Subject: Survey and training aeroplane, 20 a year

Hello,

We run a field survey unit with a training workshop attached, and we need an electric twin-boom pusher UAV on fixed wheels. It will carry cameras over farmland, and our trainees will maintain and repair it with plain hand and bench tools. We expect to take 20 a year.

Each aircraft carries a mapping camera and a thermal camera, both looking down. Each hangs from two M4 screws 40 mm apart and reaches up to 73 mm below its mounting face. We also want to swap a further payload of up to 2.5 kg, on a base 100 x 100 mm and up to 100 mm tall.

Ready to fly without that payload, it should weigh 15 kg. Our permit stops at 25 kg with everything aboard. It must take 3.8 g in flight and a 2.5 g touchdown on the main wheels. With the full payload we need 20 minutes in the air and a stall no faster than 18 m/s.

We fly from mown grass, so the propeller must stay clear of the ground at 10 degrees nose-up, even in a firm landing. The aircraft stands in the sun all summer, at up to 40 °C.

Two people rig it from a van with a floor 2.0 m long. Assembled, it has to fit a shelter 3.3 m wide. Our chargers and spares suit a 44.4 V drive with a 3 kW motor, so please stay with that.

We have about 8,000 euros for each aircraft, without cameras. I understand that you have what most light-aircraft builders have: composites, machining, joinery, sheet work, printing and assembly in house, with casting, moulding and finishing from suppliers.

Could you send us a proposal?

Regards,
Field Operations

---

**What the aeroplane must lift**

I size the structure for 19.7 kg with the full payload. That is above the hoped-for 15 kg plus 2.5 kg, because the price steers me to heavier materials. The weight is 193 N, and 734 N at 3.8 g.

The stall sets the wing. The chord tapers from 340 to 263 mm over a 3.0 m span, which gives 0.90 m². With a lift coefficient of 1.3, 193 N stalls at √(2 × 193 / (1.225 × 0.90 × 1.3)) = 16.4 m/s. The span also leaves room in the 3.3 m shelter.

**A three-metre wing in a two-metre van**

A one-piece wing cannot go into the van, so the wing splits at the centre. A tube joiner is glued into the port half and slides into the starboard one. The port half with its joiner is the longest load, at 1.80 m. The pod is about 1.52 m long with its motor. The two booms, fins and tailplane stay together as a frame about 1.4 m long and 0.91 m wide.

At 3.8 g each half lifts 367 N, centred 718 mm out, and the pod hangs on bolts 50 mm out. The joiner therefore sees 367 × 0.668 = 245 N m. A 21 x 3 mm tube has a section modulus of 673 mm³, so the stress is 364 MPa. That calls for 7075-T6, which yields near 500 MPa. A solid bar of that diameter would be only 35 per cent stronger and twice as heavy.

The joiner reaches 300 mm out on each side. There the wing's moment has fallen to 166 N m, which puts 332 MPa into the 24 x 1.3 mm spar, also 7075-T6.

**Skins and frames that suit the price**

The obvious shell is glass and carbon laminate. It would be lighter, but every skin would then need hours of lay-up, twenty times a year. I choose ASA sheet, which withstands sunlight, and accept the extra mass.

The process shapes the pod. Behind the nose, the belly and sides are flat faces joined by bends, so 1.5 mm sheet is laser-cut flat and bent hot over a form. Only the nose cap and tail cowl curve both ways, and these are sintered in PA12. So are the fins, boom fairings and tail cuffs, which would otherwise need moulds.

The wing skins are vacuum-formed from 1 mm sheet, which ends at 0.9 mm. Such a thin skin would buckle without support. Laser-cut plywood ribs, spruce stringers, a plywood cap over the spar and a dowel in the nose hold it. I estimate 0.20 per cent compression in the upper skin, against buckling at 0.35; a load test must confirm that. Heat adds up to 20 × 0.007 = 0.14 at 40 °C, as ASA outgrows the aluminium spar, and sun takes the sum past 0.35. The stringers must stand closer before release.

Frames and floors are plywood, tenoned or halved together so that they set their own positions. Control surfaces are sawn from bevelled spruce. Solid wood is heavier than a skinned core, but needs no mould.

**Propeller, booms and grass**

A bought 160 rpm-per-volt outrunner drives a 559 mm propeller directly. At 68 A it gives about 4 N m at 6280 rpm, or 2.6 kW at the shaft, for about 110 N of thrust. The controller's motor current limit must be set to 68 A, since freshly charged packs would otherwise overload the motor.

The booms are 752 mm apart, which leaves about 100 mm between propeller tip and tube. With the gear unloaded, the propeller touches the ground at about 18° nose-up. A 660 mm propeller would turn more air, but would touch at about 9° and fail the brief.

The booms are 28 x 0.8 mm 7075-T6 tube. A tail load of 77 N (750 Pa at 35 m/s, 0.146 m², coefficient 0.7) puts 38 N on each, 1.02 m behind its fairing. That is 39 N m, or 87 MPa. Even at the rear bolt's holes inside the fairing, where the tube is weakest, it stays near 130 MPa.

The main gear is one bow of 8 mm 7075 plate, laser-cut and rolled, and it is the only main spring. At 2.5 g each wheel carries 242 N, 353 mm outboard of the bow's bolts. Across the bolt holes, where 41 mm of width remains, that makes about 196 MPa in bending. The bolts clamp through plywood blocks to a plate tenoned into two frames. The wheels stand 73 mm behind the bolts, so the rear frame takes about 660 N.

**Cameras, packs and balance**

The payload floor lies 76 mm above the belly, so the deepest camera ends 3 mm short of the outer surface. The payload stands between stops 101 mm apart and comes out between longerons 104 mm apart.

The motor sits far aft, so the two six-cell 10 Ah packs go far forward, 345 mm behind the nose. The payload stands ahead of the balance point and moves it forward by about 19 mm, or 6 per cent of the chord. I estimate balance at 32 per cent empty and 26 per cent loaded, to be confirmed on scales.

The packs hold 444 Wh. At 22 m/s with a lift-to-drag ratio of 10 and half the power lost, flight takes 193 / 10 × 22 / 0.5 = 850 W. Using 80 per cent of the charge gives 25 minutes.

**Controls and wiring**

One type of standard servo moves everything. An aileron at 35 m/s needs about 750 × 0.033 × 0.066 × 0.6 = 1.0 N m, against 1.3 N m rated and 3.9 N m at stall. The nose wheel trails its axis by 53 mm. Scrubbed sideways at standstill with 42 N (0.7 × 60 N on the tyre) it needs 2.2 N m, against 4.5 N m at stall.

Two separate packs feed the servos through a distribution board with ideal diodes, and each servo has its own fuse. One failed pack or servo therefore leaves the others working. An external arming plug cuts the motor and nothing else. Tail leads run inside the booms and mate as the booms slide home. Aileron leads pass through the ribs.

**Building and rigging**

Frames, floors and equipment go together in the open, and then the shells slide over them. The two pod halves join with four bolts. Each wing is built on its spar and closed with its upper skin last.

In the field, the wing halves slide together, their leads plug in and four M5 bolts hold them down. Four more hold the booms. Packs and payload are reached through a hatch with six screws. That is slow for a battery change, but the screws keep the hatch on. Between them its thin edges can lift in fast flight, so it needs stiffeners, which are to be tested.

**Check against the brief**

- **Payload:** size met, with 184 mm under the hatch; 2.5 kg at 3.8 g to be tested.
- **Cameras:** mounting met, on M4 screws 40 mm apart. View missed: the nose wheel reaches within 6 mm of the mapping camera's axis and hides part of its picture, so one of them must move. Through an open belly the nose wheel would throw grass and dust at the mapping camera's lens, so a 1.5 mm clear acrylic pane covers that opening. It is bedded in silicone and peels off when the camera must come out. Some dust can still enter through the 7 mm gap round the thermal camera, which needs a foam seal, and pictures taken through the pane are to be tested.
- **15 kg ready to fly:** missed. I estimate 17.2 kg, the price of sheet plastic, solid spruce and aluminium tube. To save 2.2 kg, laminate skins and cored control surfaces would have to replace the ASA and solid spruce, with a new weight estimate and more money for moulds and lay-up. The buyer must choose that or accept 17.2 kg before I release the model for building. The model still has the ASA skins and solid spruce control surfaces.
- **25 kg limit:** met on that estimate, at 19.7 kg.
- **3.8 g and 2.5 g:** 3.8 g missed in hot sun by calculation, until the upper skin's stringers stand closer; the rest to be tested. Joiner, spar and bow stay below yield by calculation.
- **20 minutes:** to be tested; 25 calculated.
- **Stall at 18 m/s:** to be tested; 16.4 calculated.
- **Propeller clear at 10°:** to be tested. It is 18° unloaded, and I estimate 12° with the bow flexed at 2.5 g. Each 6 mm of tyre squash takes away about another degree, so the margin is thin. Tyre squash at 242 N must be measured first; from 12 mm, the bow must be taller. The tail skids guard the fins only: the propeller touches before they do.
- **Sun and 40 °C:** to be tested on painted panels. The navy pod front and black tailplane must go white if they soften.
- **Van:** met, 1.80 m.
- **Shelter:** met, 3.0 m.
- **Rigging by two people:** eight bolts and hand tools; to be tried.
- **Repair by trainees:** not shown. Servos, motor and gear unscrew, but how to patch the glued skins must be worked out.
- **44.4 V and 3 kW:** met with the 68 A limit set.
- **20 a year:** suits these processes, which need only forms, jigs and wing moulds.
- **8,000 euros:** not costed; parts and hours must be priced before building starts. Sheet shells, laser-cut plywood, sawn spruce and bought running gear serve it.

design.py (build123d, millimetres) builds the pieces and their assembly, and ends with product, the parts list, where each made piece names the folder of its shop programs. Its other words: bodies: what moves as one, the first standing still; joins: how the copies of a body hold; joints: a tree, each at 0 in the pose drawn; loops: pins that close a linkage; rolls: how it runs on the floor; cables: drawn only; order: each copy with the way it comes from, and how far; show: about six seconds of the product at work; along: threaded on before the wire is fixed; carries: the load of its use; yearly: how many are made in a year; spec: the ratings, loads, sizes and flows of such a product; drives: what moves each axis; tools: tool points with their payload; balances: it walks, flies, swims or balances. Part 1 of 4:

FILE: design.py
"""Twin-boom pusher UAV, electric. Aircraft axes: x to port, y aft from the nose, z up from the forward belly."""
import math
from typing import NamedTuple

from build123d import *


def sin(a):
    return math.sin(math.radians(a))


def cos(a):
    return math.cos(math.radians(a))


def tan(a):
    return math.tan(math.radians(a))


def angle(rise, run):
    return math.degrees(math.atan2(rise, run))


# ---- Stock and fits
SHELL = 1.5
SKIN, TAIL_SKIN = 0.9, 0.8
PRINTED = 1.5
PLY, GEAR_PLY, THICK_PLY = 3, 4, 6
BOND = 0.1  # glue line
PILOT, SCREW_HOLE = 2.2, 3.2  # for tapping screws 2.9
CLEAR = {3: 3.4, 4: 4.5, 5: 5.5, 6: 6.6, 8: 8.4}
TEE_NUTS = {4: (8, 15, 1.1, 5.3, 4.5, 3), 5: (8, 17, 1.2, 6.5, 5, 3.5), 6: (9, 19, 1.3, 7.7, 6, 4)}  # height, flange, sheet, barrel, prong length and width
PRONG_TURN = 5
LEAD_IN = 0.5
SIDES = (1, -1)  # port, starboard

# Rated for 19.7 kg with the full payload: 3.8 g in flight, 2.5 g on the main wheels, 2.25 g with drag on the nose wheel.
PAYLOAD_KG, FLIGHT_G = 2.5, 3.8

# ---- Pod: stations, and sections as (y, half width, belly, roof, lower radius, upper radius)
LEAN = 10  # of the sides
NOSE_SEAM, POD_SEAM, POD_END = 245, 840, 1351
FRONT = (149, 0, 265, 40, 35)
REAR = (100, 34, 228, 40, 18)
NOSE_ROWS = [(2, 11, 62, 82, 8, 8), (12, 25, 53, 101, 14, 14), (35, 50, 41, 136, 18, 20), (75, 84, 26, 182, 24, 26),
             (125, 116, 12, 223, 31, 31), (185, 141, 3, 254, 37, 34), (NOSE_SEAM, *FRONT)]
COWL_ROWS = [(POD_END, *REAR), (1400, 91, 37, 219, 36, 22), (1445, 81, 41, 200, 32, 26), (1487, 70, 45, 162, 24, 30)]
NOSE_ROOM = (1.6, 1, 0.8, 0.5, 0, 0, -3)  # how far the inside's sections lie behind these
NOSE_LIP, NOSE_SCREW_Y = 12, NOSE_SEAM + 6
HATCH_HALF, HATCH_SCREW_X, HATCH_SCREW_Y, HATCH_NUT_TURN = 66, 61, (290, 550, 810), 45
TONGUE_W, TONGUE_L, TONGUE_H, TONGUE_REACH = 20, 32, 4, 6
DECK_START, DECK_Z, DECK_SKIRT, DECK_SCREW_Y = 1194, 241, 26, (1215, 1325)
NOSE_FRAME_Y, MID_FRAME_Y, GEAR_FRAME_Y, AFT_FRAME_Y = 264, 610, 1061, 1145  # front faces
FRAME_RIM, FLOOR_Z, FLOOR_START, FLOOR_HALF = 22, 76, 143, 95
FLOOR_TOP = FLOOR_Z + PLY
BEARER_X, BEARER_H, FRAME_TAB = 76, 20, 20
LONGERON_W, LONGERON_H, LONGERON_X = 24, 10, 64
SPINE_W, SPINE_H = 20, 12
SEAM_BOLTS = [(s * x, z) for x, z in ((122, 115), (106, 205)) for s in SIDES]
SEAM_DOWELS, DOWEL_D, SEAM_BOLT_HOLE = [(s * 64, 16) for s in SIDES], 4, 7
COWL_SCREWS = [(s * x, z) for x, z in ((84, 100), (68, 180)) for s in SIDES]

# ---- Belly and side fittings
WINDOW_Y, WINDOW_W, WINDOW_L = 365, 166, 94
PANE_LAP, PANE_T = 8, 1.5
PORT_Y, PORT_D = 484, 76
RANGER_AT, RANGER_D = (-87, 542), 28
LAMP_AT, LAMP_D, LAMP_L = (-51, 549), 8, 18
RADAR_AT, RADAR_W, RADAR_L = (-26, 717), 76, 68
DRAINS = [(s * 41, 1284) for s in SIDES]
WHIP_AT, STUB_AT, AERIAL_HOLE = (50, 1045), (40, 732), 6.2
BELLY_AERIAL_Y, BELLY_AERIAL_TILT = 560, 18
SWITCHES_AT = [(300, 125), (880, 100)]  # y, z on the port side
SIDE_WHIP_AT, DIPOLE_AT = (1095, 92), (1322, 100)
ARMING_Y, ARMING_TILT = 786, 20
ARMING_SCREWS = [(s * 15.5, 0) for s in SIDES]  # XT90 panel socket
PITOT_X, PITOT_Z, PITOT_ROOT, PITOT_DROOP = 137, 152, 226, 10
STRUT_L, STRUT_W, STRUT_H, STRUT_SCREWS, PITOT_D = 146, 10, 18, (12, 36), 4
PITOT_IN, PITOT_UP, PITOT_SEAT, NIPPLE_L = 4, 4, 30, 8
PITOT_SLOT = PITOT_D + BOND
HOSE_WAY, HOSE_WAY_W, HOSE_HOLE, HOSE_Y = (52, 122), 11, 8, 60

# ---- Wing: x along the panel, y the station, z above its flat underside
HALF_SPAN, WING_Z, DIHEDRAL, ROOT_X = 1500, 247, 1.7, 1.5
ROOT_LE, ROOT_TE, TIP_LE, TIP_TE = 852, 1192, 803, 1066
NOSE_HEIGHT = 3.5  # the section, in per cent of the chord, after Clark Y
UPPER = [(0, NOSE_HEIGHT), (1.25, 5.4), (5, 7.7), (10, 9.3), (20, 10.9), (30, 11.2), (40, 10.9), (50, 10), (60, 8.6), (70, 6.7)]
LOWER = [(0, NOSE_HEIGHT), (1.25, 1.9), (5, 0.9), (10, 0.35), (20, 0)]
WING_FLOOR = SKIN + BOND
SWEEP = angle(ROOT_TE - TIP_TE, HALF_SPAN)
WEDGE = angle(UPPER[-1][1], (100 - UPPER[-1][0]) * cos(SWEEP)) / 2
SEAT_RIB_X, MIDDLE_RIB_X, BOOM_RIB_X, PANEL_RIB_X, SERVO_RIB_X, ROOT_RIB = 100, 225, (350, 402), (620, 860), (1130, 1280), 4
RIB_X = (SEAT_RIB_X, MIDDLE_RIB_X, *BOOM_RIB_X, *PANEL_RIB_X, *SERVO_RIB_X)
SPAR_Y, SPAR_Z, SPAR_D, SPAR_WALL = 910, 16, 24, 1.3
SPAR_END = SERVO_RIB_X[0] + 5
STRINGER_W, STRINGER_H, NOTCH_W, NOSE_DOWEL = 3, 8, 3.4, 8
WING_ENDS = (ROOT_X + ROOT_RIB + 0.5, HALF_SPAN - PLY - 0.5)
STRINGERS = {  # skin, per cent of the chord, from x, to x
    "Long stringer": (UPPER, (10, 40, 50), *WING_ENDS), "Middle stringer": (UPPER, (30, 60), SEAT_RIB_X - PLY / 2, PANEL_RIB_X[0] + PLY / 2),
    "Short stringer": (LOWER, (28, 40, 52, 64), SEAT_RIB_X - 1, BOOM_RIB_X[0] + 1), "Panel stringer": (LOWER, (40, 60), BOOM_RIB_X[1] - 1, PANEL_RIB_X[1] + 1)}
CAP_RIBS, CAP_LAP = RIB_X[:-2], 3  # the cap is halved over these ribs, and spaces them
JOINER_D, JOINER_WALL, JOINER_REACH, JOINER_BEND = 21, 3, 300, 300
PIN_Y, PIN_Z, PIN_D, PIN_REACH, PIN_BEND = 1100, 11, 6, 20, 30
REAR_SPAR_W = 12
WING_BOLTS, WING_PLUG = [(50, 945), (50, 1085)], (45, 1005)
PLUG_W, PLUG_L = 10, 24
PAD_FRONT, PAD_REAR, SEAT_X, SEAT_TAIL_X, SEAT_T, SEAT_TENON = 925, 1102, 24, 58, 10, (34, 70)
ROOT_PAD_T, PAD_WINDOW, PAD_RIM, WING_BOLT_WAY = 10, (976, 1076), 4, 17
FILLET_LEG, FILLET_LAND, FILLET_L = 14, 1.5, 208
BOOM_PAD_REAR, BOOM_LEAD_Y, TAIL_LEAD_AT, LEAD_HOLE = 1074, 886, (884, 13), 12
AILERON_IN, AILERON_OUT, AILERON_CHORD, AILERON_HORN = 937, 1437, 66, 1200
TRIM_R = 3  # router's radius in the skins' corners

# ---- Booms and tail: fins and tailplane share one section
BOOM_D, BOOM_WALL, BOOM_X, BOOM_DROP = 28, 0.8, 376, 15.5
BOOM_START, BOOM_BOLTS = 925, (960, 1050)
CORE_W, CORE_START, CORE_END = 12, 940, 1062
TAIL_SOCKET_W, TAIL_PLUG_W, TAIL_PLUG_L, TAIL_PLUG_H = 22, 18, 18, 10
TAIL_SOCKET_Y = CORE_START - 1.5 * TAIL_PLUG_L
FAIRING_PEGS, PEG_D = [(16, 940), (-16, 1060)], 6
FAIRING_FRONT, FAIRING_REAR = (905, 25, 30), (1148, 18, 26.2)  # y, half width, depth
FAIRING_NOSE, FAIRING_MID, FAIRING_SEAT = 47, 10, 17  # its length; widest line over the boom's axis; bolt heads under it
FAIRING_WALL = 2  # of its hollow nose
FIN_Y, FIN_TOP, FIN_CHORD, FIN_HINGE, FIN_FOOT = 2122, 199, 173, 118, 15  # heights from the boom's axis
BOOM_IN_FIN, BOOM_PIN, BOOM_PIN_HOLE, BOOM_BOLT_HOLE = 80, 55, 3.1, CLEAR[5]
CUFF_TOP, CUFF_CHORD, CUFF_WALL = 57, 94, 1.3
TAIL_T, TAIL_NOSE_R, TAIL_NOSE_TURN, TAIL_LAND = 20, 4, 65, 1.5
TAIL_Y, TAIL_HALF, TAIL_CHORD, TAIL_HINGE = 2128, 457, 160, 115
ELEVATOR_HALF, ELEVATOR_HORN, TAIL_SHOULDER = 425, -205, 17
TAIL_TIP_IN, TAIL_RIB_X = 362, (-266, -110, 70, 220)
TAIL_SPAR_D, TAIL_SPAR_WALL, TAIL_SPAR_Y, TAIL_SPAR_HALF = 12, 0.8, 24, 386
TAIL_SCREWS, TAIL_LEAD_Y = (48, 96), 72  # behind the tailplane's nose
RUDDER_FOOT, RUDDER_TOP, RUDDER_RAKE, RUDDER_HORN = 15, 190, 27, 122
SKID_T, SKID_BOLTS = 4, [(42, -30), (74, -30)]
SKID = [(-10, -17.5), (48, -75), (146, -131), (182, -135), (113, -33), (97, -17.5)]

# ---- Servos and linkages
SERVO_L, SERVO_W, SERVO_EARS, SERVO_EAR_T, SERVO_UP, SERVO_DOWN, SERVO_AXIS = 40.4, 20, 54.5, 2.5, 10, 26.7, 10.1  # standard servo
SERVO_PITCH, SERVO_ROWS = 49.5, 10
SERVO_MID = SERVO_L / 2 - SERVO_AXIS
ARM_FACE, ARM_T, ARM_REACH, BALL_STAND, BALL_D = 17.5, 3, 28, 6, 6
HORN_BACK, HORN_REACH, HORN_SEAT, HORN_FOOT, HORN_POST, BACKING_T = 15, 30, 4.6, 20, 7, 2.5
HORN_SPOT = HORN_FOOT + 0.5
HORN_DOWEL_Y, HORN_DOWEL_D, HORN_DOWEL_L, HORN_DOWEL_IN, HORN_DOWEL_HOLE = 7, 2, 12, 2.9, 2.05  # keeps the horn from turning
HORN_OFFSET = ARM_FACE - HORN_POST / 2  # from the servo's ears
SHORT_LINK, LONG_LINK, ROD_SHORTER, LINK_L = 71, 86, 16, 19
TRAY_T, TRAY_X, TRAY_HALF = 2, (-40, 31), 31
DOUBLER_T, TRAY_BOSS = 4, 11
TRAY_WINDOW, TRAY_WINDOW_HALF = (-28, 20), 28
TRAY_SCREWS = [(x, s * 22) for x in (-35, 26) for s in SIDES]
HINGE_D, HINGE_L, HINGE_GAP, BEVEL, END_GAP = 5, 22, 1, 3.5, 2
THROW, STEER = 25, 30
RIBLET_X = (AILERON_IN - END_GAP - PLY / 2, AILERON_OUT + END_GAP + PLY / 2)
AILERON_DOWN, ELEVATOR_DOWN, RUDDER_OVER = (8, 0), -12, (0, -14)

# ---- Landing gear
BOW_Y, BOW_T, BOW_CROWN, BOW_TAB, BOW_LAND = 1105, 8, 70, 36, 8
BOW_ARCS = [(440, 22), (250, 38), (70, 30)]
BOW_W, BOW_FOOT_W, BOW_RAKE = 54, 28, 58
BOW_BOLT_X, BOW_BOLT_Y = 62, (-10.5, 10.5)
BOW_BOLTS = [(s * BOW_BOLT_X, y) for s in SIDES for y in BOW_BOLT_Y]
GEAR_PLATE_T, GEAR_PLATE_HALF, GEAR_BLOCK = 8, 78, (32, 77, 9)
GEAR_TENONS, GEAR_TENON_W = [s * x for s in SIDES for x in (20, 58)], 20
GEAR_PLATE_Z = SHELL + GEAR_BLOCK[2]
AXLE_D = 8
MAIN_WHEEL, NOSE_WHEEL = (127, 46, AXLE_D), (100, 31, AXLE_D)  # diameter, width, axle
AXLE_HEX, AXLE_SHOULDER, AXLE_STUD, AXLE_JOURNAL, HUB_SHORT, WHEEL_PLAY = 13, 12, 20, 52, 6, 0.3
AXLE_NECK, AXLE_RELIEF = 6.2, 3
COLLAR_L, COLLAR_WALL, COLLAR_PLAY, EDGE = 7, 3.5, 0.05, 0.3
FLAT, FLAT_L = 0.4, 5  # ground under each set screw
LEG_Y, LEG_D, LEG_BEND, LEG_CRANK, LEG_CRANK_Z, LEG_RAKE, LEG_L, LEG_AXLE = 256, AXLE_D, 16, 39, -22, 17.5, 177, 25
BLOCK_W, BLOCK_T, BLOCK_LOW, BLOCK_HIGH, BLOCK_BORE = 50, 16, 2, 52, LEG_D + 0.1
BLOCK_BOLTS = [(s * 16, z) for s in SIDES for z in (13, 36)]
NOSE_DOUBLER_FOOT, NOSE_DOUBLER_TOP = 40, 58  # half widths
TILLER_WAY = (-8, 44, BLOCK_HIGH - 3, FLOOR_Z + 5, 3)
TILLER_T, TILLER_HUB, TILLER_SCREW = 8, 18, 225
TILLER_TOP = BLOCK_HIGH + 0.2 + TILLER_T
SHELF_TOP, SHELF_TENON = TILLER_TOP - ARM_FACE, (50, 68)

# ---- Power unit
THRUST_Z, PROP_D, PROP_PITCH, PROP_HUB, PROP_T, PROP_BORE, PROP_POSE = 118, 559, 305, 42, 18, 10, 45
BLADE = [(12, 26, 15), (40, 32, 13), (75, 41, 10), (115, 45, 8), (155, 45, 6.5), (195, 41, 5), (235, 35, 4), (262, 28, 3), (PROP_D / 2, 18, 2)]  # radius, chord, thickness
SPACER_L, SPACER_D, MOUNT_T, MOUNT_PITCH = 45, 12, 4, 64
MOTOR_D, MOTOR_L, MOTOR_SEAT, MOTOR_PCD = 63, 74, 94, 30
PROP_WASHER_D, PROP_WASHER_T, PROP_WASHER_BORE = 34, 4, 10.2
PROP_PCD, PROP_THREAD = 24, 9  # bolted hub
PROP_BOLTS = [(PROP_PCD / 2 * cos(a), PROP_PCD / 2 * sin(a)) for a in (45, 135, 225, 315)]
MOUNT_BOLTS = [(s * MOUNT_PITCH / 2, t * MOUNT_PITCH / 2) for s in SIDES for t in SIDES]
MOTOR_SCREWS = [(MOTOR_PCD / 2 * cos(a), MOTOR_PCD / 2 * sin(a)) for a in (45, 135, 225, 315)]

# ---- Equipment on the floors: width, length, height and station
# Packs and payload lie so that it balances between 25 and 33 per cent of the mean chord with any payload up to the rated one.
PACK, PACK_Y, PACK_STRAPS, PACK_PAD = (65, 175, 58), 345, (295, 412), 5
PAYLOAD, PAYLOAD_Y, PAYLOAD_STRAPS = (100, 100), 776, (746, 806)
STOP, STOP_L, STOP_PLAY = 10, 100, 0.5
RX_PACK, RX_PACK_Y = (34, 105, 17), 555
MAIN_FUSE, MAIN_FUSE_AT, FUSE_SCREW = (22, 56, 26), (63, 500), 33
POWER_MODULE, POWER_MODULE_AT = (34, 46, 24), (55, 575)
TAP_FUSE, TAP_FUSE_AT = (12, 30, 14), (-28, 668)
CAPACITORS, CAPACITORS_AT = (24, 32, 22), (-46, 1170)
SERVO_WINDOW, LEAD_WAYS = (-16, 40, 160, 232), [(-56, 488), (-56, 592)]
STRAP_W, STRAP_T = 20, 1.2
CAMERA_SCREW = 20
AUTOPILOT, AUTOPILOT_Y, DAMPER_T = (44, 84, 15), 905, 5
BOARD_W, BOARD_L, BOARD_T, BOARD_Y, STANDOFF = 88, 76, 1.6, 1008, 10
BOARD_HOLES = [(s * (BOARD_W / 2 - 4), t * (BOARD_L / 2 - 4)) for s in SIDES for t in SIDES]
BOARD_INPUTS, BOARD_LINK, BOARD_SUPPLY, HEADER_Y = [(s * 26, -29) for s in SIDES], (-6.6, -33), (7.6, -33), 27
HEADER_X = {name: 11.5 * (2.5 - n) for n, name in enumerate(("left aileron", "left rudder", "steering", "elevator", "right rudder", "right aileron"))}
ESC, ESC_Y, ESC_EARS = (45, 85, 22), 1235, (28, 30)
ESC_HOLES = [(s * ESC_EARS[0], t * ESC_EARS[1]) for s in SIDES for t in SIDES]
MODULE = (28, 46, 12)
MODULES_AT = {"Telemetry radio": (22, 1105), "Receiver": (-22, 1105), "Airspeed sensor": (66, 195), "Payload regulator": (-60, 664), "Video transmitter": (-58, 540)}
GNSS_AT, GNSS_D, GNSS_H, MAST_H = (-56, 190), 50, 15, 90  # the compass stands in the nose, ahead of all power leads


# ======== Features
def post(d, z0, z1, mode=Mode.ADD):
    with Locations((0, 0, (z0 + z1) / 2)):
        Cylinder(d / 2, abs(z1 - z0), mode=mode)


def bore(d, z0, z1):
    post(d, z0, z1, Mode.SUBTRACT)


def lead_in(d, z):
    """Chamfers the mouth of a bore that opens toward +z."""
    with Locations((0, 0, z)):
        Cone(d / 2 - LEAD_IN, d / 2 + 3 * LEAD_IN, 4 * LEAD_IN, mode=Mode.SUBTRACT)


def slab(x0, x1, y0, y1, z0, z1, mode=Mode.ADD):
    with Locations(((x0 + x1) / 2, (y0 + y1) / 2, (z0 + z1) / 2)):
        Box(abs(x1 - x0), abs(y1 - y0), abs(z1 - z0), mode=mode)


def patch(x0, x1, y0, y1, r=0, mode=Mode.SUBTRACT):
    with Locations(((x0 + x1) / 2, (y0 + y1) / 2)):
        if r:
            RectangleRounded(abs(x1 - x0), abs(y1 - y0), r, mode=mode)
        else:
            Rectangle(abs(x1 - x0), abs(y1 - y0), mode=mode)


def holes(spots, d):
    with Locations(*spots):
        Circle(d / 2, mode=Mode.SUBTRACT)


def tee_nut_seats(spots, d, turn=0):
    """A hole for each barrel, and pilot holes that keep the prongs from splitting the plywood."""
    _, flange, _, barrel, _, wide = TEE_NUTS[d]
    holes(spots, barrel + BOND)
    with Locations(*spots), PolarLocations((flange - wide - 0.3) / 2, 4, turn):
        Circle(wide / 2, mode=Mode.SUBTRACT)


def outline(points, mode=Mode.ADD):
    turning = sum(a[0] * b[1] - a[1] * b[0] for a, b in zip(points, [*points[1:], points[0]]))
    Polygon(*(points if turning > 0 else points[::-1]), align=None, mode=mode)


def spun(points):
    """Revolves a half section of (radius, z) about z."""
    with BuildSketch(Plane.XZ) as half:
        outline(points)
    revolve(half.sketch, Axis.Z)


def facing(point, normal, x_dir=None):
    return Plane(point, x_dir, normal).location if x_dir else Plane(point, z_dir=normal).location


def across(y):
    """The plane of a frame: its sketch is drawn in x and z."""
    return Plane((0, y, 0), (1, 0, 0), (0, -1, 0))


def spot(frame, *xyz):
    return (frame * Pos(*xyz)).position


def way(frame, *xyz):
    return spot(frame, *xyz) - frame.position


FLIP = Rot(0, 180, 0)


# ======== Pod
def reach(half, low, r_low):
    """How far the leaning side lies from the belly's centre line."""
    return (half - r_low) * cos(LEAN) + (low + r_low) * sin(LEAN) + r_low


def pod_row(y):
    f = max(y - POD_SEAM, 0) / (POD_END - POD_SEAM)
    return [a + f * (b - a) for a, b in zip(FRONT, REAR)]


def side_x(y, z, inset=0):
    half, low, _, r_low, _ = pod_row(y)
    return (reach(half, low, r_low) - inset - z * sin(LEAN)) / cos(LEAN)


def on_side(y, z, s=1):
    """A place on the pod's side: z outward, x aft."""
    here = Vector(s * side_x(y, z), y, z)
    aft = Vector(s * side_x(y + 1, z), y + 1, z) - here
    return facing(here, aft.cross(Vector(-s * sin(LEAN), 0, cos(LEAN))) * s, aft)


def on_belly(x, y):
    """A place under the pod: z outward, y aft."""
    return Pos(x, y, pod_row(y)[1]) * Rot(angle(pod_row(y + 1)[1] - pod_row(y)[1], 1), 0, 0) * FLIP


def on_deck(y):
    slope = (REAR[2] - DECK_Z) / (POD_END - DECK_START)
    return Pos(0, y, DECK_Z + slope * (y - DECK_START)) * Rot(angle(slope, 1), 0, 0)


def pod_section(half, low, high, r_low, r_high, inset=0):
    side = reach(half, low, r_low) - inset
    low, high = low + inset, high - inset
    foot, top = ((side - z * sin(LEAN)) / cos(LEAN) for z in (low, high))
    with BuildSketch() as section:
        outline([(-foot, low), (foot, low), (top, high), (-top, high)])
        fillet(section.vertices().group_by(Axis.Y)[0], max(r_low - inset, 2))
        fillet(section.vertices().group_by(Axis.Y)[-1], max(r_high - inset, 2))
    return section.sketch


def pod_loft(rows, inset=0):
    return Solid.make_loft([(across(y) * pod_section(*row, inset)).face().outer_wire() for y, *row in rows])


BELLY_SLOPE = angle(REAR[1] - FRONT[1], POD_END - POD_SEAM)
NOSE_SCREWS = [*(on_side(NOSE_SCREW_Y, z, s) for s in SIDES for z in (80, 205)), *(on_belly(s * 70, NOSE_SCREW_Y) for s in SIDES)]
BELLY_AERIAL = Pos(FRONT[0] - FRONT[3], BELLY_AERIAL_Y, FRONT[3]) * Rot(0, 180 - BELLY_AERIAL_TILT, 0) * Pos(0, 0, FRONT[3])
SHOULDER_Z = FRONT[2] - FRONT[4]
ARMING = Pos(side_x(ARMING_Y, SHOULDER_Z, FRONT[4]), ARMING_Y, SHOULDER_Z) * Rot(0, ARMING_TILT, 0) * Pos(0, 0, FRONT[4]) * Rot(0, 0, 90)
STRUT = Pos(PITOT_X, PITOT_ROOT, PITOT_Z) * Rot(PITOT_DROOP, 0, 0)  # the strut runs forward along -y
PITOT = STRUT * Pos(PITOT_IN, -STRUT_L, PITOT_UP) * Rot(90 - PITOT_DROOP, 0, 0)


def make_nose_cap():
    lip = SHELL + 0.2
    with BuildPart() as cap:
        add(pod_loft(NOSE_ROWS))
        extrude(across(NOSE_SEAM) * pod_section(*FRONT, lip), -NOSE_LIP)
        with Locations(STRUT):
            slab(-16, 0, -STRUT_SCREWS[1] - 10, 0, -STRUT_H / 2, STRUT_H / 2)  # seat of the pitot strut
        room = [(y + aft, *row) for aft, (y, *row) in zip(NOSE_ROOM, NOSE_ROWS)]
        add(pod_loft(room, PRINTED + 0.2), mode=Mode.SUBTRACT)
        extrude(across(NOSE_SEAM - 4) * pod_section(*FRONT, lip + 1.5), -NOSE_LIP - 5, mode=Mode.SUBTRACT)
        with Locations(*NOSE_SCREWS):
            post(9, -10, -lip - 0.5)
            bore(PILOT, -11, 0)
        slab(-BLOCK_W / 2 - 4, BLOCK_W / 2 + 4, NOSE_SEAM, NOSE_SEAM + 20, -1, 10, Mode.SUBTRACT)  # clears the nose block
        with Locations(*[STRUT * Pos(0, -y, 0) * Rot(0, 90, 0) for y in STRUT_SCREWS]):
            post(9, -12, -1)
            bore(PILOT, -20, 1)
        with Locations(STRUT * Pos(0, -HOSE_Y, 0) * Rot(0, 90, 0)):
            bore(HOSE_HOLE, -30, 1)  # pitot and static hoses
    return cap.part


def make_front_shell():
    with BuildPart() as shell:
        with BuildSketch(across(POD_SEAM)):
            add(pod_section(*FRONT))
            add(pod_section(*FRONT, SHELL), mode=Mode.SUBTRACT)
            patch(-HATCH_HALF - 0.3, HATCH_HALF + 0.3, FRONT[2] - 5, FRONT[2] + 5)
        extrude(amount=POD_SEAM - NOSE_SEAM)
        with BuildSketch():
            patch(-WINDOW_W / 2, WINDOW_W / 2, WINDOW_Y - WINDOW_L / 2, WINDOW_Y + WINDOW_L / 2, 6, Mode.ADD)
            for at, d in (((0, PORT_Y), PORT_D), (RANGER_AT, RANGER_D + 0.2), (LAMP_AT, LAMP_D + 0.2), ((0, LEG_Y), LEG_D + 2 * COLLAR_WALL + 2), (RADAR_AT, 30)):
                with Locations(at):
                    Circle(d / 2)
        extrude(amount=SHELL, mode=Mode.SUBTRACT)
        for places, d in ((NOSE_SCREWS, SCREW_HOLE), ([on_side(*SWITCHES_AT[0])], 12.2), ([BELLY_AERIAL], AERIAL_HOLE)):
            with Locations(*places):
                bore(d, -3, 1)
        with Locations(ARMING):
            slab(-11.1, 11.1, -6.35, 6.35, -3, 1, Mode.SUBTRACT)  # XT90 socket
            with Locations(*ARMING_SCREWS):
                bore(SCREW_HOLE, -3, 1)
    return shell.part


def make_arming_backing():
    """Lies inside the shoulder and takes the arming socket's screws"""
    with BuildPart() as saddle:
        slab(-22, 22, -10, 10, -11, 0)
        with Locations(facing((0, 0, -FRONT[4]), (1, 0, 0))):
            post(2 * (FRONT[4] - SHELL), -30, 30, Mode.INTERSECT)
        slab(-11.3, 11.3, -6.4, 6.4, -12, 0, Mode.SUBTRACT)
        with Locations(*ARMING_SCREWS):
            bore(PILOT, -12, 0)
    return saddle.part


def make_front_hatch():
    with BuildPart() as hatch:
        with BuildSketch():
            patch(-HATCH_HALF, HATCH_HALF, NOSE_SEAM + 0.3, POD_SEAM - 0.3, 1, Mode.ADD)
            holes([(s * HATCH_SCREW_X, y) for s in SIDES for y in HATCH_SCREW_Y], CLEAR[4])
            holes([STUB_AT], AERIAL_HOLE)
        extrude(amount=SHELL)
    return hatch.part


def make_hatch_tongue():
    """Glued under the hatch; it hooks under the nose cap's lip"""
    with BuildPart() as tongue:
        with BuildSketch(Plane.YZ):
            outline([(0, 0), (TONGUE_L, 0), (TONGUE_L, -TONGUE_H), (-TONGUE_REACH, -TONGUE_H), (-TONGUE_REACH, -2.8), (-TONGUE_REACH + 2, -2), (0, -2)])
        extrude(amount=TONGUE_W / 2, both=True)
    return tongue.part


def rear_body(inset, start, decked):
    """The tapering rear of the pod, solid, with its belly's or its deck's corners rounded."""
    lid = on_deck(POD_END) if decked else on_belly(0, POD_END - 1)
    with BuildPart() as body:
        slab(-200, 200, start - 20, POD_END + 20, *((150, 300) if decked else (-50, 280)))
        for face in (on_side(POD_END - 1, 100, 1), on_side(POD_END - 1, 100, -1), lid):
            split(bisect_by=Plane(face).offset(-inset), keep=Keep.BOTTOM)
        along = [e for e in body.edges() if abs(e.tangent_at().Y) > 0.9]
        fillet(sorted(along, key=lambda e: e.center().Z, reverse=decked)[:2], REAR[4 if decked else 3] - inset)
        slab(-200, 200, start - bool(inset), POD_END + bool(inset), -60, 310, Mode.INTERSECT)
    return body.part


def side_cut(points, s):
    """An outline of (y, z) on the rear side, as a face."""
    plane = Plane(on_side(POD_END - 1, 100, s))
    return Face(Wire.make_polygon([(p := Vector(s * side_x(y, z), y, z)) + plane.z_dir for y, z in points]))


def deck_edge(y):
    return on_deck(y).position.Z - DECK_SKIRT


def make_rear_shell():
    x = side_x(POD_SEAM, WING_Z)
    saddle = [(y, WING_Z + side_x(y, WING_Z) * tan(DIHEDRAL) + z - 1) for y, z in foil_points(x, LOWER, SKIN + BOND)[1:]]
    top = saddle[0][1] + 4
    edge = [(POD_SEAM, top), (POD_SEAM + THICK_PLY, top), *saddle, (DECK_START - 0.3, WING_Z + 1), (DECK_START - 0.3, deck_edge(DECK_START) - 0.3),
            (POD_END + 5, deck_edge(POD_END + 5) - 0.3), (POD_END + 5, 300), (POD_SEAM, 300)]
    with BuildPart() as shell:
        add(rear_body(0, POD_SEAM + 2 * BOND, False))
        add(rear_body(SHELL, POD_SEAM, False), mode=Mode.SUBTRACT)
        for s in SIDES:
            cut = side_cut(edge, s)
            extrude(cut, 4, both=True, mode=Mode.SUBTRACT)
            slab(s * 60, s * 200, POD_SEAM - 1, POD_SEAM + 2, top + 0.5, 300, Mode.SUBTRACT)
        bolts = [BOW * Pos(x, y) for x, y in BOW_BOLTS]
        aerials = [on_belly(*WHIP_AT), on_side(*SIDE_WHIP_AT), on_side(*DIPOLE_AT)]
        for places, d in ((bolts, CLEAR[6]), ([on_belly(*at) for at in DRAINS], 10), (aerials, AERIAL_HOLE), ([on_side(*SWITCHES_AT[1])], 12.2)):
            with Locations(*places):
                bore(d, -3, 3)
    return shell.part


def make_rear_deck():
    with BuildPart() as deck:
        add(rear_body(0, DECK_START, True))
        add(rear_body(SHELL, DECK_START, True), mode=Mode.SUBTRACT)
        ends = (DECK_START - 10, POD_END + 10)
        for s in SIDES:
            extrude(side_cut([*((y, deck_edge(y)) for y in ends), *((y, 140) for y in ends[::-1])], s), 4, both=True, mode=Mode.SUBTRACT)
        with Locations(*[on_deck(y) for y in DECK_SCREW_Y]):
            bore(SCREW_HOLE, -3, 1)
    return deck.part


def make_cowl():
    end, half, belly, roof, *radii = COWL_ROWS[-1]
    with BuildPart() as cowl:
        add(pod_loft(COWL_ROWS))
        add(pod_loft([(POD_END - 0.5, *REAR), *COWL_ROWS[1:-1], (end + 0.5, half, belly, roof - 1.5, *radii)], PRINTED + 0.3), mode=Mode.SUBTRACT)
        for y, foot, top in ((POD_END - 1, (98, 15), (58, 70)), (end + 1, (95, 45), (40, 76))):
            with BuildSketch(across(y)):  # open underneath
                outline([(-foot[0], 0), (foot[0], 0), foot, top, (-top[0], top[1]), (-foot[0], foot[1])])
        loft(ruled=True, mode=Mode.SUBTRACT)
        with BuildSketch(across(POD_END)):  # lugs
            for x, z in COWL_SCREWS:
                with Locations((x * 1.12, z)):
                    SlotCenterToCenter(abs(x) * 0.24, 10)
            add(pod_section(*REAR, 1.1), mode=Mode.INTERSECT)
            holes(COWL_SCREWS, PILOT)
        extrude(amount=-4)
        with Locations(*[facing((x, POD_END, z), (0, 1, 0)) for x, z in COWL_SCREWS]):
            post(7, 0, 8)
            bore(PILOT, -1, 9)
    return cowl.part


def frame_sketch(y, high=None, r_high=None, lintel=4):
    """A frame that fits the shell at y: open above the floor, solid below it"""
    half, low, roof, r_low, r_roof = pod_row(y)
    row = (half, low, high or roof, r_low, r_high or r_roof)
    with BuildSketch() as opening:
        add(pod_section(*row[:2], row[2] - lintel, r_low, 36, FRAME_RIM))
        patch(-200, 200, -10, FLOOR_Z)
    with BuildSketch() as frame:
        add(pod_section(*row, SHELL + 1.5 * BOND))
        add(opening.sketch, mode=Mode.SUBTRACT)
    return frame.sketch


def lighten_sill(y, spots):
    low = pod_row(y)[1]
    holes([(x, (low + FLOOR_Z) / 2) for x in spots], FLOOR_Z - low - 28)


def notch_longerons():
    """Notches for the longerons, and for the floor's bearers."""
    for s in SIDES:
        patch(s * (BEARER_X - PLY / 2 - BOND), s * (BEARER_X + PLY / 2 + BOND), FLOOR_Z - BEARER_H / 2, FLOOR_Z + 1)
        patch(s * (LONGERON_X - LONGERON_W / 2 - BOND), s * (LONGERON_X + LONGERON_W / 2 + BOND), FRONT[2] - SHELL - LONGERON_H - BOND, FRONT[2])


def notch_seats():
    under = WING_Z - (SEAT_T + BOND) / cos(DIHEDRAL)
    outline([(0, under), (150, under + 150 * tan(DIHEDRAL)), (150, 300), (-150, 300), (-150, under + 150 * tan(DIHEDRAL))], Mode.SUBTRACT)


def gear_mortises(y):
    low, high = (pod_row(at)[1] + z / cos(BELLY_SLOPE) for at, z in ((y, GEAR_PLATE_Z), (y + GEAR_PLY, GEAR_PLATE_Z + GEAR_PLATE_T)))
    for x in GEAR_TENONS:
        patch(x - GEAR_TENON_W / 2 - BOND, x + GEAR_TENON_W / 2 + BOND, low - BOND / 2, high + BOND / 2)


def notch_spine(y):
    patch(-SPINE_W / 2 - BOND, SPINE_W / 2 + BOND, on_deck(y).position.Z - SHELL - SPINE_H - 2 * BOND, 300)


def make_nose_frame():
    with BuildPart() as frame:
        with BuildSketch(across(0)):
            add(frame_sketch(NOSE_FRAME_Y))
            notch_longerons()
            holes(BLOCK_BOLTS, CLEAR[4])
            patch(*TILLER_WAY)  # the tiller swings through
            patch(-TONGUE_W / 2 - 0.5, TONGUE_W / 2 + 0.5, FRONT[2] - SHELL - TONGUE_H - 0.5, FRONT[2])
            for s in SIDES:
                patch(s * (SHELF_TENON[0] - BOND), s * (SHELF_TENON[1] + BOND), SHELF_TOP - THICK_PLY - BOND, SHELF_TOP + BOND)
            lighten_sill(NOSE_FRAME_Y, (-104, 104))
        extrude(amount=-THICK_PLY)
    return frame.part


def make_nose_doubler():
    """Glued behind the nose frame's sill; together they carry the nose block's moment to floor and belly"""
    half = [(NOSE_DOUBLER_FOOT, SHELL + 1.5 * BOND), (NOSE_DOUBLER_TOP, BLOCK_BOLTS[-1][1]), (NOSE_DOUBLER_TOP, FLOOR_Z)]
    with BuildPart() as doubler:
        with BuildSketch(across(0)):
            outline(half + [(-x, z) for x, z in half[::-1]])
            holes(BLOCK_BOLTS, CLEAR[4])
            patch(*TILLER_WAY)
        extrude(amount=-GEAR_PLY)
    return doubler.part


def make_mid_frame():
    with BuildPart() as frame:
        with BuildSketch(across(0)):
            add(frame_sketch(MID_FRAME_Y))
            notch_longerons()
            lighten_sill(MID_FRAME_Y, (-96, -32, 32, 96))
        extrude(amount=-PLY)
    return frame.part


def make_front_seam_frame():
    with BuildPart() as frame:
        with BuildSketch(across(0)):
            add(frame_sketch(POD_SEAM))
            notch_longerons()
            lighten_sill(POD_SEAM, (-96, -32, 32, 96))
            holes(SEAM_BOLTS, SEAM_BOLT_HOLE)
            holes(SEAM_DOWELS, DOWEL_D + 2 * BOND)
        extrude(amount=-THICK_PLY)
    return frame.part


def make_rear_seam_frame():
    """Its lintel holds the wing seats' tenons down, so the pod hangs on solid plywood."""
    with BuildPart() as frame:
        with BuildSketch(across(0)):
            add(frame_sketch(POD_SEAM + THICK_PLY, FRONT[2], 12, 20))
            with Locations(*SEAM_BOLTS):
                Circle(11.5)
            lighten_sill(POD_SEAM, (-96, -32, 32, 96))
            tee_nut_seats(SEAM_BOLTS, 5)
            holes(SEAM_DOWELS, DOWEL_D + BOND)
            for s in SIDES:
                with Locations(Pos(0, WING_Z) * Rot(0, 0, s * DIHEDRAL)):
                    patch(s * (SEAT_TENON[0] - BOND), s * (SEAT_TENON[1] + BOND), -SEAT_T - BOND, BOND)
        extrude(amount=-THICK_PLY)
    return frame.part


def make_gear_frame():
    with BuildPart() as frame:
        with BuildSketch(across(0)):
            add(frame_sketch(GEAR_FRAME_Y + GEAR_PLY, WING_Z + 3, 3))
            patch(-FRAME_TAB / 2, FRAME_TAB / 2, FLOOR_Z - 1, FLOOR_TOP, mode=Mode.ADD)  # sets its station in the floor
            notch_seats()
            gear_mortises(GEAR_FRAME_Y)
        extrude(amount=-GEAR_PLY)
    return frame.part


def make_aft_frame():
    with BuildPart() as frame:
        with BuildSketch(across(0)):
            add(frame_sketch(AFT_FRAME_Y + GEAR_PLY, WING_Z + 3, 3))
            notch_seats()
            notch_spine(AFT_FRAME_Y + GEAR_PLY)
            gear_mortises(AFT_FRAME_Y)
        extrude(amount=-GEAR_PLY)
    return frame.part


def make_firewall():
    with BuildPart() as wall:
        with BuildSketch(across(0)):
            add(pod_section(*REAR, SHELL + BOND))
            notch_spine(POD_END)
            holes([(x, THRUST_Z + z) for x, z in MOUNT_BOLTS], CLEAR[5])
            holes(COWL_SCREWS, SCREW_HOLE)
            holes([(0, THRUST_Z + 6)], 36)  # motor leads
            holes([(s * x, z) for s in SIDES for x, z in ((60, 118), (30, 184))], 34)  # cooling air
            patch(-15 - BOND, 15 + BOND, FLOOR_Z - BOND, FLOOR_Z + THICK_PLY)
        extrude(amount=-THICK_PLY)
    return wall.part


def strap_slots(width, stations):
    for y in stations:
        for s in SIDES:
            patch(s * (width - 1), s * (width + 3), y - STRAP_W / 2 - BOND, y + STRAP_W / 2 + BOND)


CAMERA_SCREWS = [(s * CAMERA_SCREW, y) for y in (WINDOW_Y, PORT_Y) for s in SIDES]


def make_payload_floor():
    with BuildPart() as floor:
        with BuildSketch():
            patch(-FLOOR_HALF, FLOOR_HALF, FLOOR_START, POD_SEAM, 8, Mode.ADD)
            patch(*SERVO_WINDOW, 6)  # the steering servo lifts out here
            strap_slots(PACK[0], PACK_STRAPS)
            strap_slots(RX_PACK[0], [RX_PACK_Y])
            strap_slots(PAYLOAD[0] / 2, PAYLOAD_STRAPS)
            holes(CAMERA_SCREWS, CLEAR[4])
            holes([(MAIN_FUSE_AT[0], MAIN_FUSE_AT[1] + s * FUSE_SCREW) for s in SIDES], CLEAR[3])
            holes(LEAD_WAYS, 24)
            holes([(0, 555), (0, 690), (0, PAYLOAD_Y), (45, 660), *((s * 30, y) for s in SIDES for y in (305, 405))], 36)
        extrude(amount=PLY)
    return floor.part


def make_floor_bearer():
    """Carries packs and payload from frame to frame; halved into the frames, it sets their stations"""
    low = FLOOR_Z - BEARER_H
    with BuildPart() as bearer:
        with BuildSketch(Plane.YZ):
            outline([(FLOOR_START + 6, FLOOR_Z), (FLOOR_START + 6, FLOOR_Z - 6), (NOSE_FRAME_Y - 20, low), (POD_SEAM, low), (POD_SEAM, FLOOR_Z)])
            for y, thickness in ((NOSE_FRAME_Y, THICK_PLY), (MID_FRAME_Y, PLY), (POD_SEAM - THICK_PLY, THICK_PLY)):
                patch(y - BOND, y + thickness + BOND, low - 1, FLOOR_Z - BEARER_H / 2)
        extrude(amount=PLY / 2, both=True)
    return bearer.part


def make_battery_pad():
    """Keeps the packs from sliding, and off the camera's screws"""
    with BuildPart() as pad:
        with BuildSketch():
            RectangleRounded(2 * PACK[0] - 4, PACK[1] - 4, 4)
            holes([(s * CAMERA_SCREW, WINDOW_Y - PACK_Y) for s in SIDES], 12)
        extrude(amount=PACK_PAD)
    return pad.part


def make_battery_stop():
    with BuildPart() as stop:
        slab(-STOP_L / 2, STOP_L / 2, -STOP / 2, STOP / 2, -STOP / 2, STOP / 2)
    return stop.part


def make_avionics_floor():
    end = ESC_Y + 45
    with BuildPart() as floor:
        with BuildSketch():
            half = [(FLOOR_HALF, POD_SEAM), (70, end), (15, end + 30), (15, POD_END)]
            outline(half + [(-x, y) for x, y in half[::-1]])
            holes([(x, BOARD_Y + y) for x, y in BOARD_HOLES] + [(x, ESC_Y + y) for x, y in ESC_HOLES], CLEAR[3])
            patch(-FRAME_TAB / 2 - BOND, FRAME_TAB / 2 + BOND, GEAR_FRAME_Y - BOND, GEAR_FRAME_Y + GEAR_PLY + BOND)
            holes([(s * 60, y) for s in SIDES for y in (880, 935)] + [(0, BOARD_Y), (0, ESC_Y)], 42)
            holes([(s * 62, y) for s in SIDES for y in (1000, 1035, 1105)], 24)
        extrude(amount=PLY)
    return floor.part


def make_longeron():
    with BuildPart() as rail:
        with BuildSketch():
            patch(-LONGERON_W / 2, LONGERON_W / 2, NOSE_FRAME_Y, POD_SEAM, mode=Mode.ADD)
            tee_nut_seats([(HATCH_SCREW_X - LONGERON_X, y) for y in HATCH_SCREW_Y], 4, HATCH_NUT_TURN)
        extrude(amount=LONGERON_H / 2, both=True)
    return rail.part


SPINE_L, *SPINE_SCREWS = [round((on_deck(y).position - on_deck(POD_END).position).length, 1) for y in (AFT_FRAME_Y, *DECK_SCREW_Y)]


def make_spine():
    with BuildPart() as rail:
        slab(-SPINE_W / 2, SPINE_W / 2, -SPINE_L, 0, -SPINE_H / 2, SPINE_H / 2)
        with Locations(*[(0, -y) for y in SPINE_SCREWS]):
            bore(PILOT, -SPINE_H, SPINE_H)
    return rail.part


def make_wing_seat():
    """The lift pulls its tenon up against the seam frame, and presses its tail down on the gear frames"""
    ends = (POD_SEAM + THICK_PLY, AFT_FRAME_Y + GEAR_PLY + 7)
    edge = [(side_x(y, WING_Z + side_x(y, WING_Z) * tan(DIHEDRAL) - 1, SHELL + BOND), y) for y in ends]
    with BuildPart() as seat:
        with BuildSketch():
            outline([(SEAT_X, ends[0]), *edge, (SEAT_TAIL_X, ends[1]), (SEAT_TAIL_X, PAD_REAR + 20), (SEAT_X, PAD_REAR)])
            patch(*SEAT_TENON, POD_SEAM + BOND, ends[0] + 1, mode=Mode.ADD)
            tee_nut_seats(WING_BOLTS, 5)
            patch(SEAT_X - 10, WING_PLUG[0] + 14, WING_PLUG[1] - 18, WING_PLUG[1] + 18, 8)
        extrude(amount=SEAT_T / 2, both=True)
    return seat.part


def seat_corner(s):
    """In the corner between a wing seat and the side: x along it, y halving it."""
    def point(y):
        x = side_x(y, WING_Z - SEAT_T, SHELL) / (1 + tan(DIHEDRAL) * tan(LEAN))
        return Vector(s * x, y, WING_Z - SEAT_T / cos(DIHEDRAL) + x * tan(DIHEDRAL))

    middle = (POD_SEAM + THICK_PLY + GEAR_FRAME_Y) / 2
    along, inward = (point(middle + 1) - point(middle)).normalized(), (way(wing_frame(s), 0, 0, -1) + way(on_side(middle, 100, s), 0, 0, -1)).normalized()
    return facing(point(middle) + inward * BOND, along.cross(inward), along)


FILLET_HALF = (90 + LEAN - DIHEDRAL) / 2
SEAT_FILLET = ([(run * cos(FILLET_HALF) + land, run * sin(FILLET_HALF)) for run, land in ((FILLET_LAND, 0), (FILLET_LEG, 0), (FILLET_LEG, FILLET_LAND))],
               -FILLET_L / 2, FILLET_L / 2, (0, 0))


def make_seat_fillet():
    """A glue block that joins a wing seat to the leaning side"""
    return strip(*SEAT_FILLET)


def make_gear_plate():
    """Its tenons pass through closed mortises in the gear frame and the aft frame"""
    middle = (GEAR_PLATE_Z + GEAR_PLATE_T / 2) * tan(BELLY_SLOPE)
    half = (AFT_FRAME_Y - GEAR_FRAME_Y - GEAR_PLY - GEAR_PLATE_T * tan(BELLY_SLOPE)) / 2
    with BuildPart() as plate:
        with BuildSketch():
            with Locations((0, middle)):
                Rectangle(2 * GEAR_PLATE_HALF, 2 * half)
                with Locations(*[(x, 0) for x in GEAR_TENONS]):
                    Rectangle(GEAR_TENON_W, 2 * (half + GEAR_PLY + 0.3))
            tee_nut_seats(BOW_BOLTS, 6)
        extrude(amount=GEAR_PLATE_T)
    return plate.part


def make_gear_block():
    """Fills the room between belly and gear plate, so that the bow's bolts clamp solid wood"""
    with BuildPart() as block:
        with BuildSketch():
            Rectangle(*GEAR_BLOCK[:2])
            holes([(0, y) for y in BOW_BOLT_Y], CLEAR[6])
        extrude(amount=GEAR_BLOCK[2])
    return block.part


def make_pitot_strut():
    with BuildPart() as strut:
        slab(0, STRUT_W, -STRUT_L, 0, -STRUT_H / 2, STRUT_H / 2)
        with Locations(*[Pos(0, -y, 0) * Rot(0, 90, 0) for y in STRUT_SCREWS]):
            bore(SCREW_HOLE, -1, STRUT_W + 1)
        with Locations(STRUT.inverse() * PITOT):  # the probe's groove and the hoses' way, open toward the nose cap
            slab(-PITOT_IN - 1, PITOT_SLOT / 2, -PITOT_SLOT / 2, PITOT_SLOT / 2, -PITOT_SEAT, 3, Mode.SUBTRACT)
        with BuildSketch(Plane.YZ):
            patch(-HOSE_WAY[1], -HOSE_WAY[0], -HOSE_WAY_W / 2, HOSE_WAY_W / 2, 3, Mode.ADD)
        extrude(amount=PITOT_IN + PITOT_SLOT / 2, mode=Mode.SUBTRACT)
    return strut.part


# ======== Wing
def wing_frame(s):
    return Pos(0, 0, WING_Z) * Rot(0, -s * DIHEDRAL, 0)


def trailing(x):
    return ROOT_TE + (TIP_TE - ROOT_TE) * abs(x) / HALF_SPAN


def inner_chord(x):
    return trailing(x) - (ROOT_LE + (TIP_LE - ROOT_LE) * abs(x) / HALF_SPAN) - SKIN


def foil_points(x, table, out=0):
    """(y, z) along the inside of a skin, from the nose to where it runs straight; out moves them outward."""
    unit, up = inner_chord(x) / 100, 1 if table is UPPER else -1
    points = [Vector(trailing(x) - (100 - t) * unit, WING_FLOOR + h * unit) for t, h in table]
    curve = foil_curve(points, x, table)
    normals = [Vector(-1, NOSE_HEIGHT / 100), *(curve.tangent_at(p).rotate(Axis.Z, 90 * up) for p in points[1:])]
    return [tuple(p + n * out)[:2] for p, n in zip(points, normals)]

def foil_curve(points, x, table, place=Vector):
    """The spline through a section's points, square to the chord at the nose and tangent to the straight behind."""
    chord, (t, h), up = inner_chord(x), table[-1], 1 if table is UPPER else -1
    ways = [Vector(NOSE_HEIGHT / 100, 1) * (0.16 * up * chord), Vector(1, -h / (100 - t)) * (2 * chord * math.sqrt(t / 100))]
    return Edge.make_spline([place(Vector(p)) for p in points], [place(w) - place(Vector()) for w in ways],
                            parameters=[math.sqrt(t / 100) for t, _ in table], scale=False)


def skin_plane(s, table):
    """The plane on which a skin lies: the upper one on its two seams, the lower one on its flat."""
    rise = NOSE_HEIGHT / 100 * (table is UPPER)
    return Plane((0, ROOT_TE, WING_FLOOR), (1, 0, -s * rise * tan(SWEEP)), (s * rise * tan(SWEEP), rise, 1))


def skin_line(x, table, out):
    """One face of a skin at x, in its plane's coordinates: its curved part, and its trailing point."""
    plane, up = skin_plane(math.copysign(1, x), table), 1 if table is UPPER else -1

    def place(p):
        local = plane.to_local_coords(Vector(x, p.X, p.Y))
        return Vector(x, local.Y, local.Z)

    end = place(Vector(trailing(x), WING_FLOOR)) + Vector(0, 0, up * out / cos(2 * WEDGE * (up > 0)))
    return foil_curve(foil_points(x, table, out), x, table, place), end


def skin_section(x, table):
    (inner, inner_end), (outer, outer_end) = skin_line(x, table, 0), skin_line(x, table, SKIN)
    corners = [inner @ 1, inner_end, outer_end, outer @ 1]
    return Wire([inner, *(Edge.make_line(a, b) for a, b in zip(corners, corners[1:])), outer, Edge.make_line(outer @ 0, inner @ 0)])


def aileron_face(s, x):
    """On the wing's underside below the hinge: x along the hinge, z into the wing."""
    return Pos(s * x, trailing(x) - AILERON_CHORD * cos(WEDGE) / cos(SWEEP), 0) * Rot(0, 0, -s * SWEEP)


AILERON_RISE = WING_FLOOR + AILERON_CHORD * sin(WEDGE)


def aileron_axis(s, x):
    return aileron_face(s, x) * Pos(0, 0, AILERON_RISE) * Rot(-WEDGE, 0, 0)


def skin_cuts(s, table):
    """What the router takes out of a skin, seen square to its plane."""
    plane, up = skin_plane(s, table), 1 if table is UPPER else -1

    def flat(point):
        return tuple(plane.to_local_coords(Vector(point)))[:2]

    def flat_on_wing(x, y):
        return flat((s * x, y, inner_chord(x) * 0.1 * (y < 1000) + 24 * (y >= 1000) if up > 0 else 0))

    with BuildSketch() as cuts:
        ends = (AILERON_IN - END_GAP, AILERON_OUT + END_GAP)
        front = [(s * x, flat(spot(aileron_axis(s, x), 0, -HINGE_GAP, up * AILERON_RISE))[1]) for x in ends]
        outline([*front, *((x, y + AILERON_CHORD + 30) for x, y in front[::-1])])
        fillet(cuts.vertices(), TRIM_R)
        rounds = [(at, WING_BOLT_WAY if up > 0 else 8) for at in WING_BOLTS]
        if up < 0:
            rounds += [((BOOM_X, y), 8) for y in BOOM_BOLTS] + [((BOOM_X, BOOM_LEAD_Y), 10)] + [((BOOM_X + s * x, y), 8) for x, y in FAIRING_PEGS]
            tray = wing_frame(s).inverse() * LINKAGES[s < 0].tray
            with BuildSketch() as window:
                outline([flat(spot(tray, x, y, 0)) for x, y in zip(TRAY_WINDOW + TRAY_WINDOW[::-1], (-TRAY_WINDOW_HALF - 1,) * 2 + (TRAY_WINDOW_HALF + 1,) * 2)])
                fillet(window.vertices(), TRIM_R)
            with Locations(*[flat(spot(tray, x, y, 0)) for x, y in TRAY_SCREWS]):
                Circle(SCREW_HOLE / 2)
            with Locations(flat_on_wing(*WING_PLUG)):
                RectangleRounded(PLUG_W + 4, PLUG_L + 4, TRIM_R)
        for at, d in rounds:
            with Locations(flat_on_wing(*at)):
                Circle(d / 2)
    return cuts.sketch


def wing_skin(s, table):
    with BuildPart() as skin:
        add(Solid.make_loft([skin_section(s * x, table) for x in (ROOT_X, HALF_SPAN)], ruled=True))
        extrude(skin_cuts(s, table), 50, both=True, mode=Mode.SUBTRACT)
    return skin.part


def make_upper_skin_left():
    return wing_skin(1, UPPER)


def make_upper_skin_right():
    return wing_skin(-1, UPPER)


def make_lower_skin_left():
    return wing_skin(1, LOWER)


def make_lower_skin_right():
    return wing_skin(-1, LOWER)


def wedge_end(x, distance):
    """The lower and upper (y, z) at which a cut square to the trailing wedge meets the skins."""
    slant = distance / cos(WEDGE)
    return [(trailing(x) - slant / cos(SWEEP), WING_FLOOR), (trailing(x) - slant * cos(2 * WEDGE) / cos(SWEEP), WING_FLOOR + slant * sin(2 * WEDGE))]


def rib_hole(x, t, h):
    """The (y, z) and diameter of a lightening hole at t per cent of the chord, where the section is h per cent deep."""
    depth = inner_chord(x) * h / 100
    return (trailing(x) - inner_chord(x) * (1 - t / 100), WING_FLOOR + depth / 2), round(depth - 12)


def rib_holes(x):
    """The ribs that carry pod and boom have one hole, for the aileron's lead; the others are lightened."""
    return [rib_hole(x, 45, 10.5), rib_hole(x, 55, 9.3)] if x > BOOM_RIB_X[1] else [(rib_hole(x, 55, 9.3)[0], LEAD_HOLE)]


def under_skin(x, table, t, depth):
    """The (y, z) that lies depth inside a skin at t per cent of the chord."""
    if table is LOWER:
        return Vector(trailing(x) - inner_chord(x) * (1 - t / 100), WING_FLOOR + depth)
    return Vector(foil_points(x, UPPER, -depth)[[row[0] for row in UPPER].index(t)])


def nose_centre(x):
    return Vector(foil_points(x, UPPER, -NOSE_DOWEL / 2 - BOND)[0])


def cap_top(x):
    """The height of the upper skin's inside over the spar cap."""
    curve = foil_curve(foil_points(x, UPPER), x, UPPER)
    return min(curve.find_intersection_points(Axis((SPAR_Y + s * THICK_PLY / 2, 0, 0), (0, 1, 0)))[0].Y for s in SIDES)


CAP_FOOT = SPAR_Z + SPAR_D / 2


def rib(x, thickness=PLY, full=False, solid=False):
    """A rib, drawn in y and z; a full one runs on past the rear spar"""
    upper, lower = (foil_curve(foil_points(x, table, -BOND / 2), x, table) for table in (UPPER, LOWER))
    end = wedge_end(x, 8 if full else AILERON_CHORD + HINGE_GAP + REAR_SPAR_W + 0.2)
    with BuildPart() as plate:
        with BuildSketch(Plane.YZ):
            with BuildLine():
                add([upper, lower])
                Polyline(lower @ 1, *end, upper @ 1)
            make_face()
            if not solid:
                holes([(SPAR_Y, SPAR_Z)], SPAR_D + 2 * BOND)
                for centre, d in rib_holes(x):
                    holes([centre], d)
                if x < BOOM_RIB_X[1]:
                    holes([TAIL_LEAD_AT], LEAD_HOLE)
            if full and not solid:
                holes([(PIN_Y, PIN_Z)], PIN_D + 2 * BOND)
            if not full:
                patch(TIP_LE - 10, nose_centre(x).X + NOSE_DOWEL / 2 + BOND, -10, 50)
            if x in CAP_RIBS:
                patch(SPAR_Y - THICK_PLY / 2 - BOND, SPAR_Y + THICK_PLY / 2 + BOND, CAP_FOOT + CAP_LAP, 50)
            for table, lines, start, stop in STRINGERS.values():
                for t in lines if start <= x <= stop else ():
                    mouth, foot = (under_skin(x, table, t, depth) for depth in (-1, STRINGER_H + BOND / 2))
                    side = (foot - mouth).normalized().rotate(Axis.Z, 90) * NOTCH_W / 2
                    outline([tuple(p)[:2] for p in (mouth - side, mouth + side, foot + side, foot - side)], Mode.SUBTRACT)
        extrude(amount=thickness / 2, both=True)
    return plate.part


def make_root_rib():
    return rib(ROOT_X + ROOT_RIB / 2, ROOT_RIB, full=True)


def make_seat_rib():
    return rib(SEAT_RIB_X)


def make_middle_rib():
    return rib(MIDDLE_RIB_X)


def make_inner_boom_rib():
    return rib(BOOM_RIB_X[0])


def make_outer_boom_rib():
    return rib(BOOM_RIB_X[1])


def make_inner_panel_rib():
    return rib(PANEL_RIB_X[0])


def make_outer_panel_rib():
    return rib(PANEL_RIB_X[1])


def make_inner_servo_rib():
    return rib(SERVO_RIB_X[0])


def make_outer_servo_rib():
    return rib(SERVO_RIB_X[1])


def make_tip_rib():
    return rib(HALF_SPAN - PLY / 2, full=True, solid=True)


def make_aileron_riblet():
    """Closes the wing at each end of an aileron."""
    with BuildPart() as plate:
        with BuildSketch(Plane.YZ):
            outline([(y - ROOT_TE, z) for y, z in wedge_end(0, AILERON_CHORD + HINGE_GAP - 0.2) + wedge_end(0, 8)[::-1]])
        extrude(amount=PLY / 2, both=True)
    return plate.part


def in_line(s, start, end, line, toward):
    """The middle of a strip in a wing: x along line(x), z the way of toward."""
    a, b = (Vector(s * x, line(x).X, line(x).Y) for x in (start, end))
    along, up = (b - a).normalized(), Vector(0, toward.X, toward.Y)
    return wing_frame(s) * facing((a + b) / 2, up - along * up.dot(along), along)


def stringer_places(name):
    table, lines, start, end = STRINGERS[name]
    return [in_line(s, start, end, lambda x: under_skin(x, table, t, STRINGER_H / 2), under_skin(start, table, t, 0) - under_skin(start, table, t, 1)) for s in SIDES for t in lines]


def stringer_length(name):
    return STRINGERS[name][3] - STRINGERS[name][2]


def stringer(name):
    with BuildPart() as stock:
        Box(stringer_length(name), STRINGER_W, STRINGER_H)
    return stock.part


def make_long_stringer():
    return stringer("Long stringer")


def make_middle_stringer():
    return stringer("Middle stringer")


def make_short_stringer():
    return stringer("Short stringer")


def make_panel_stringer():
    return stringer("Panel stringer")


NOSE_DOWEL_L = WING_ENDS[1] - WING_ENDS[0]


def make_nose_dowel():
    """Backs the seam of the two skins, which are both glued round it"""
    with BuildPart() as dowel:
        Cylinder(NOSE_DOWEL / 2, NOSE_DOWEL_L, rotation=(0, 90, 0))
    return dowel.part


def make_spar_cap():
    """Joins the upper skin to the spar tube"""
    start, end = CAP_RIBS[0] - 10, CAP_RIBS[-1] + 10
    with BuildPart() as cap:
        with BuildSketch(across(0)):
            outline([(start, CAP_FOOT + BOND / 2), *((x, cap_top(x)) for x in (start, *CAP_RIBS[1:-1], end)), (end, CAP_FOOT + BOND / 2)])
            for x in CAP_RIBS:
                patch(x - PLY / 2 - BOND, x + PLY / 2 + BOND, CAP_FOOT, CAP_FOOT + CAP_LAP + BOND / 2)
        extrude(amount=THICK_PLY / 2, both=True)
    return cap.part


def tube(d, wall, start, end):
    with BuildPart() as stock:
        post(d, start, end)
        bore(d - 2 * wall, start, end)
    return stock.part


def make_main_spar():
    return tube(SPAR_D, SPAR_WALL, ROOT_X, SPAR_END)


def kink(half):
    return [Vector(s * half * cos(DIHEDRAL), 0, abs(s) * half * sin(DIHEDRAL)) for s in (-1, 0, 1)]


def kinked(d, wall, half, radius):
    """A tube or rod bent to the dihedral at its middle."""
    with BuildPart() as bar:
        with BuildLine() as path:
            FilletPolyline(*kink(half), radius=radius)
        with BuildSketch(Plane(kink(half)[0], z_dir=(cos(DIHEDRAL), 0, -sin(DIHEDRAL)))):
            Circle(d / 2)
            if wall:
                Circle(d / 2 - wall, mode=Mode.SUBTRACT)
        sweep(path=path.wire())
        chamfer([face.outer_wire().edge() for face in bar.faces().filter_by(GeomType.PLANE)], LEAD_IN)
    return bar.part


def make_wing_joiner():
    return kinked(JOINER_D, JOINER_WALL, JOINER_REACH, JOINER_BEND)
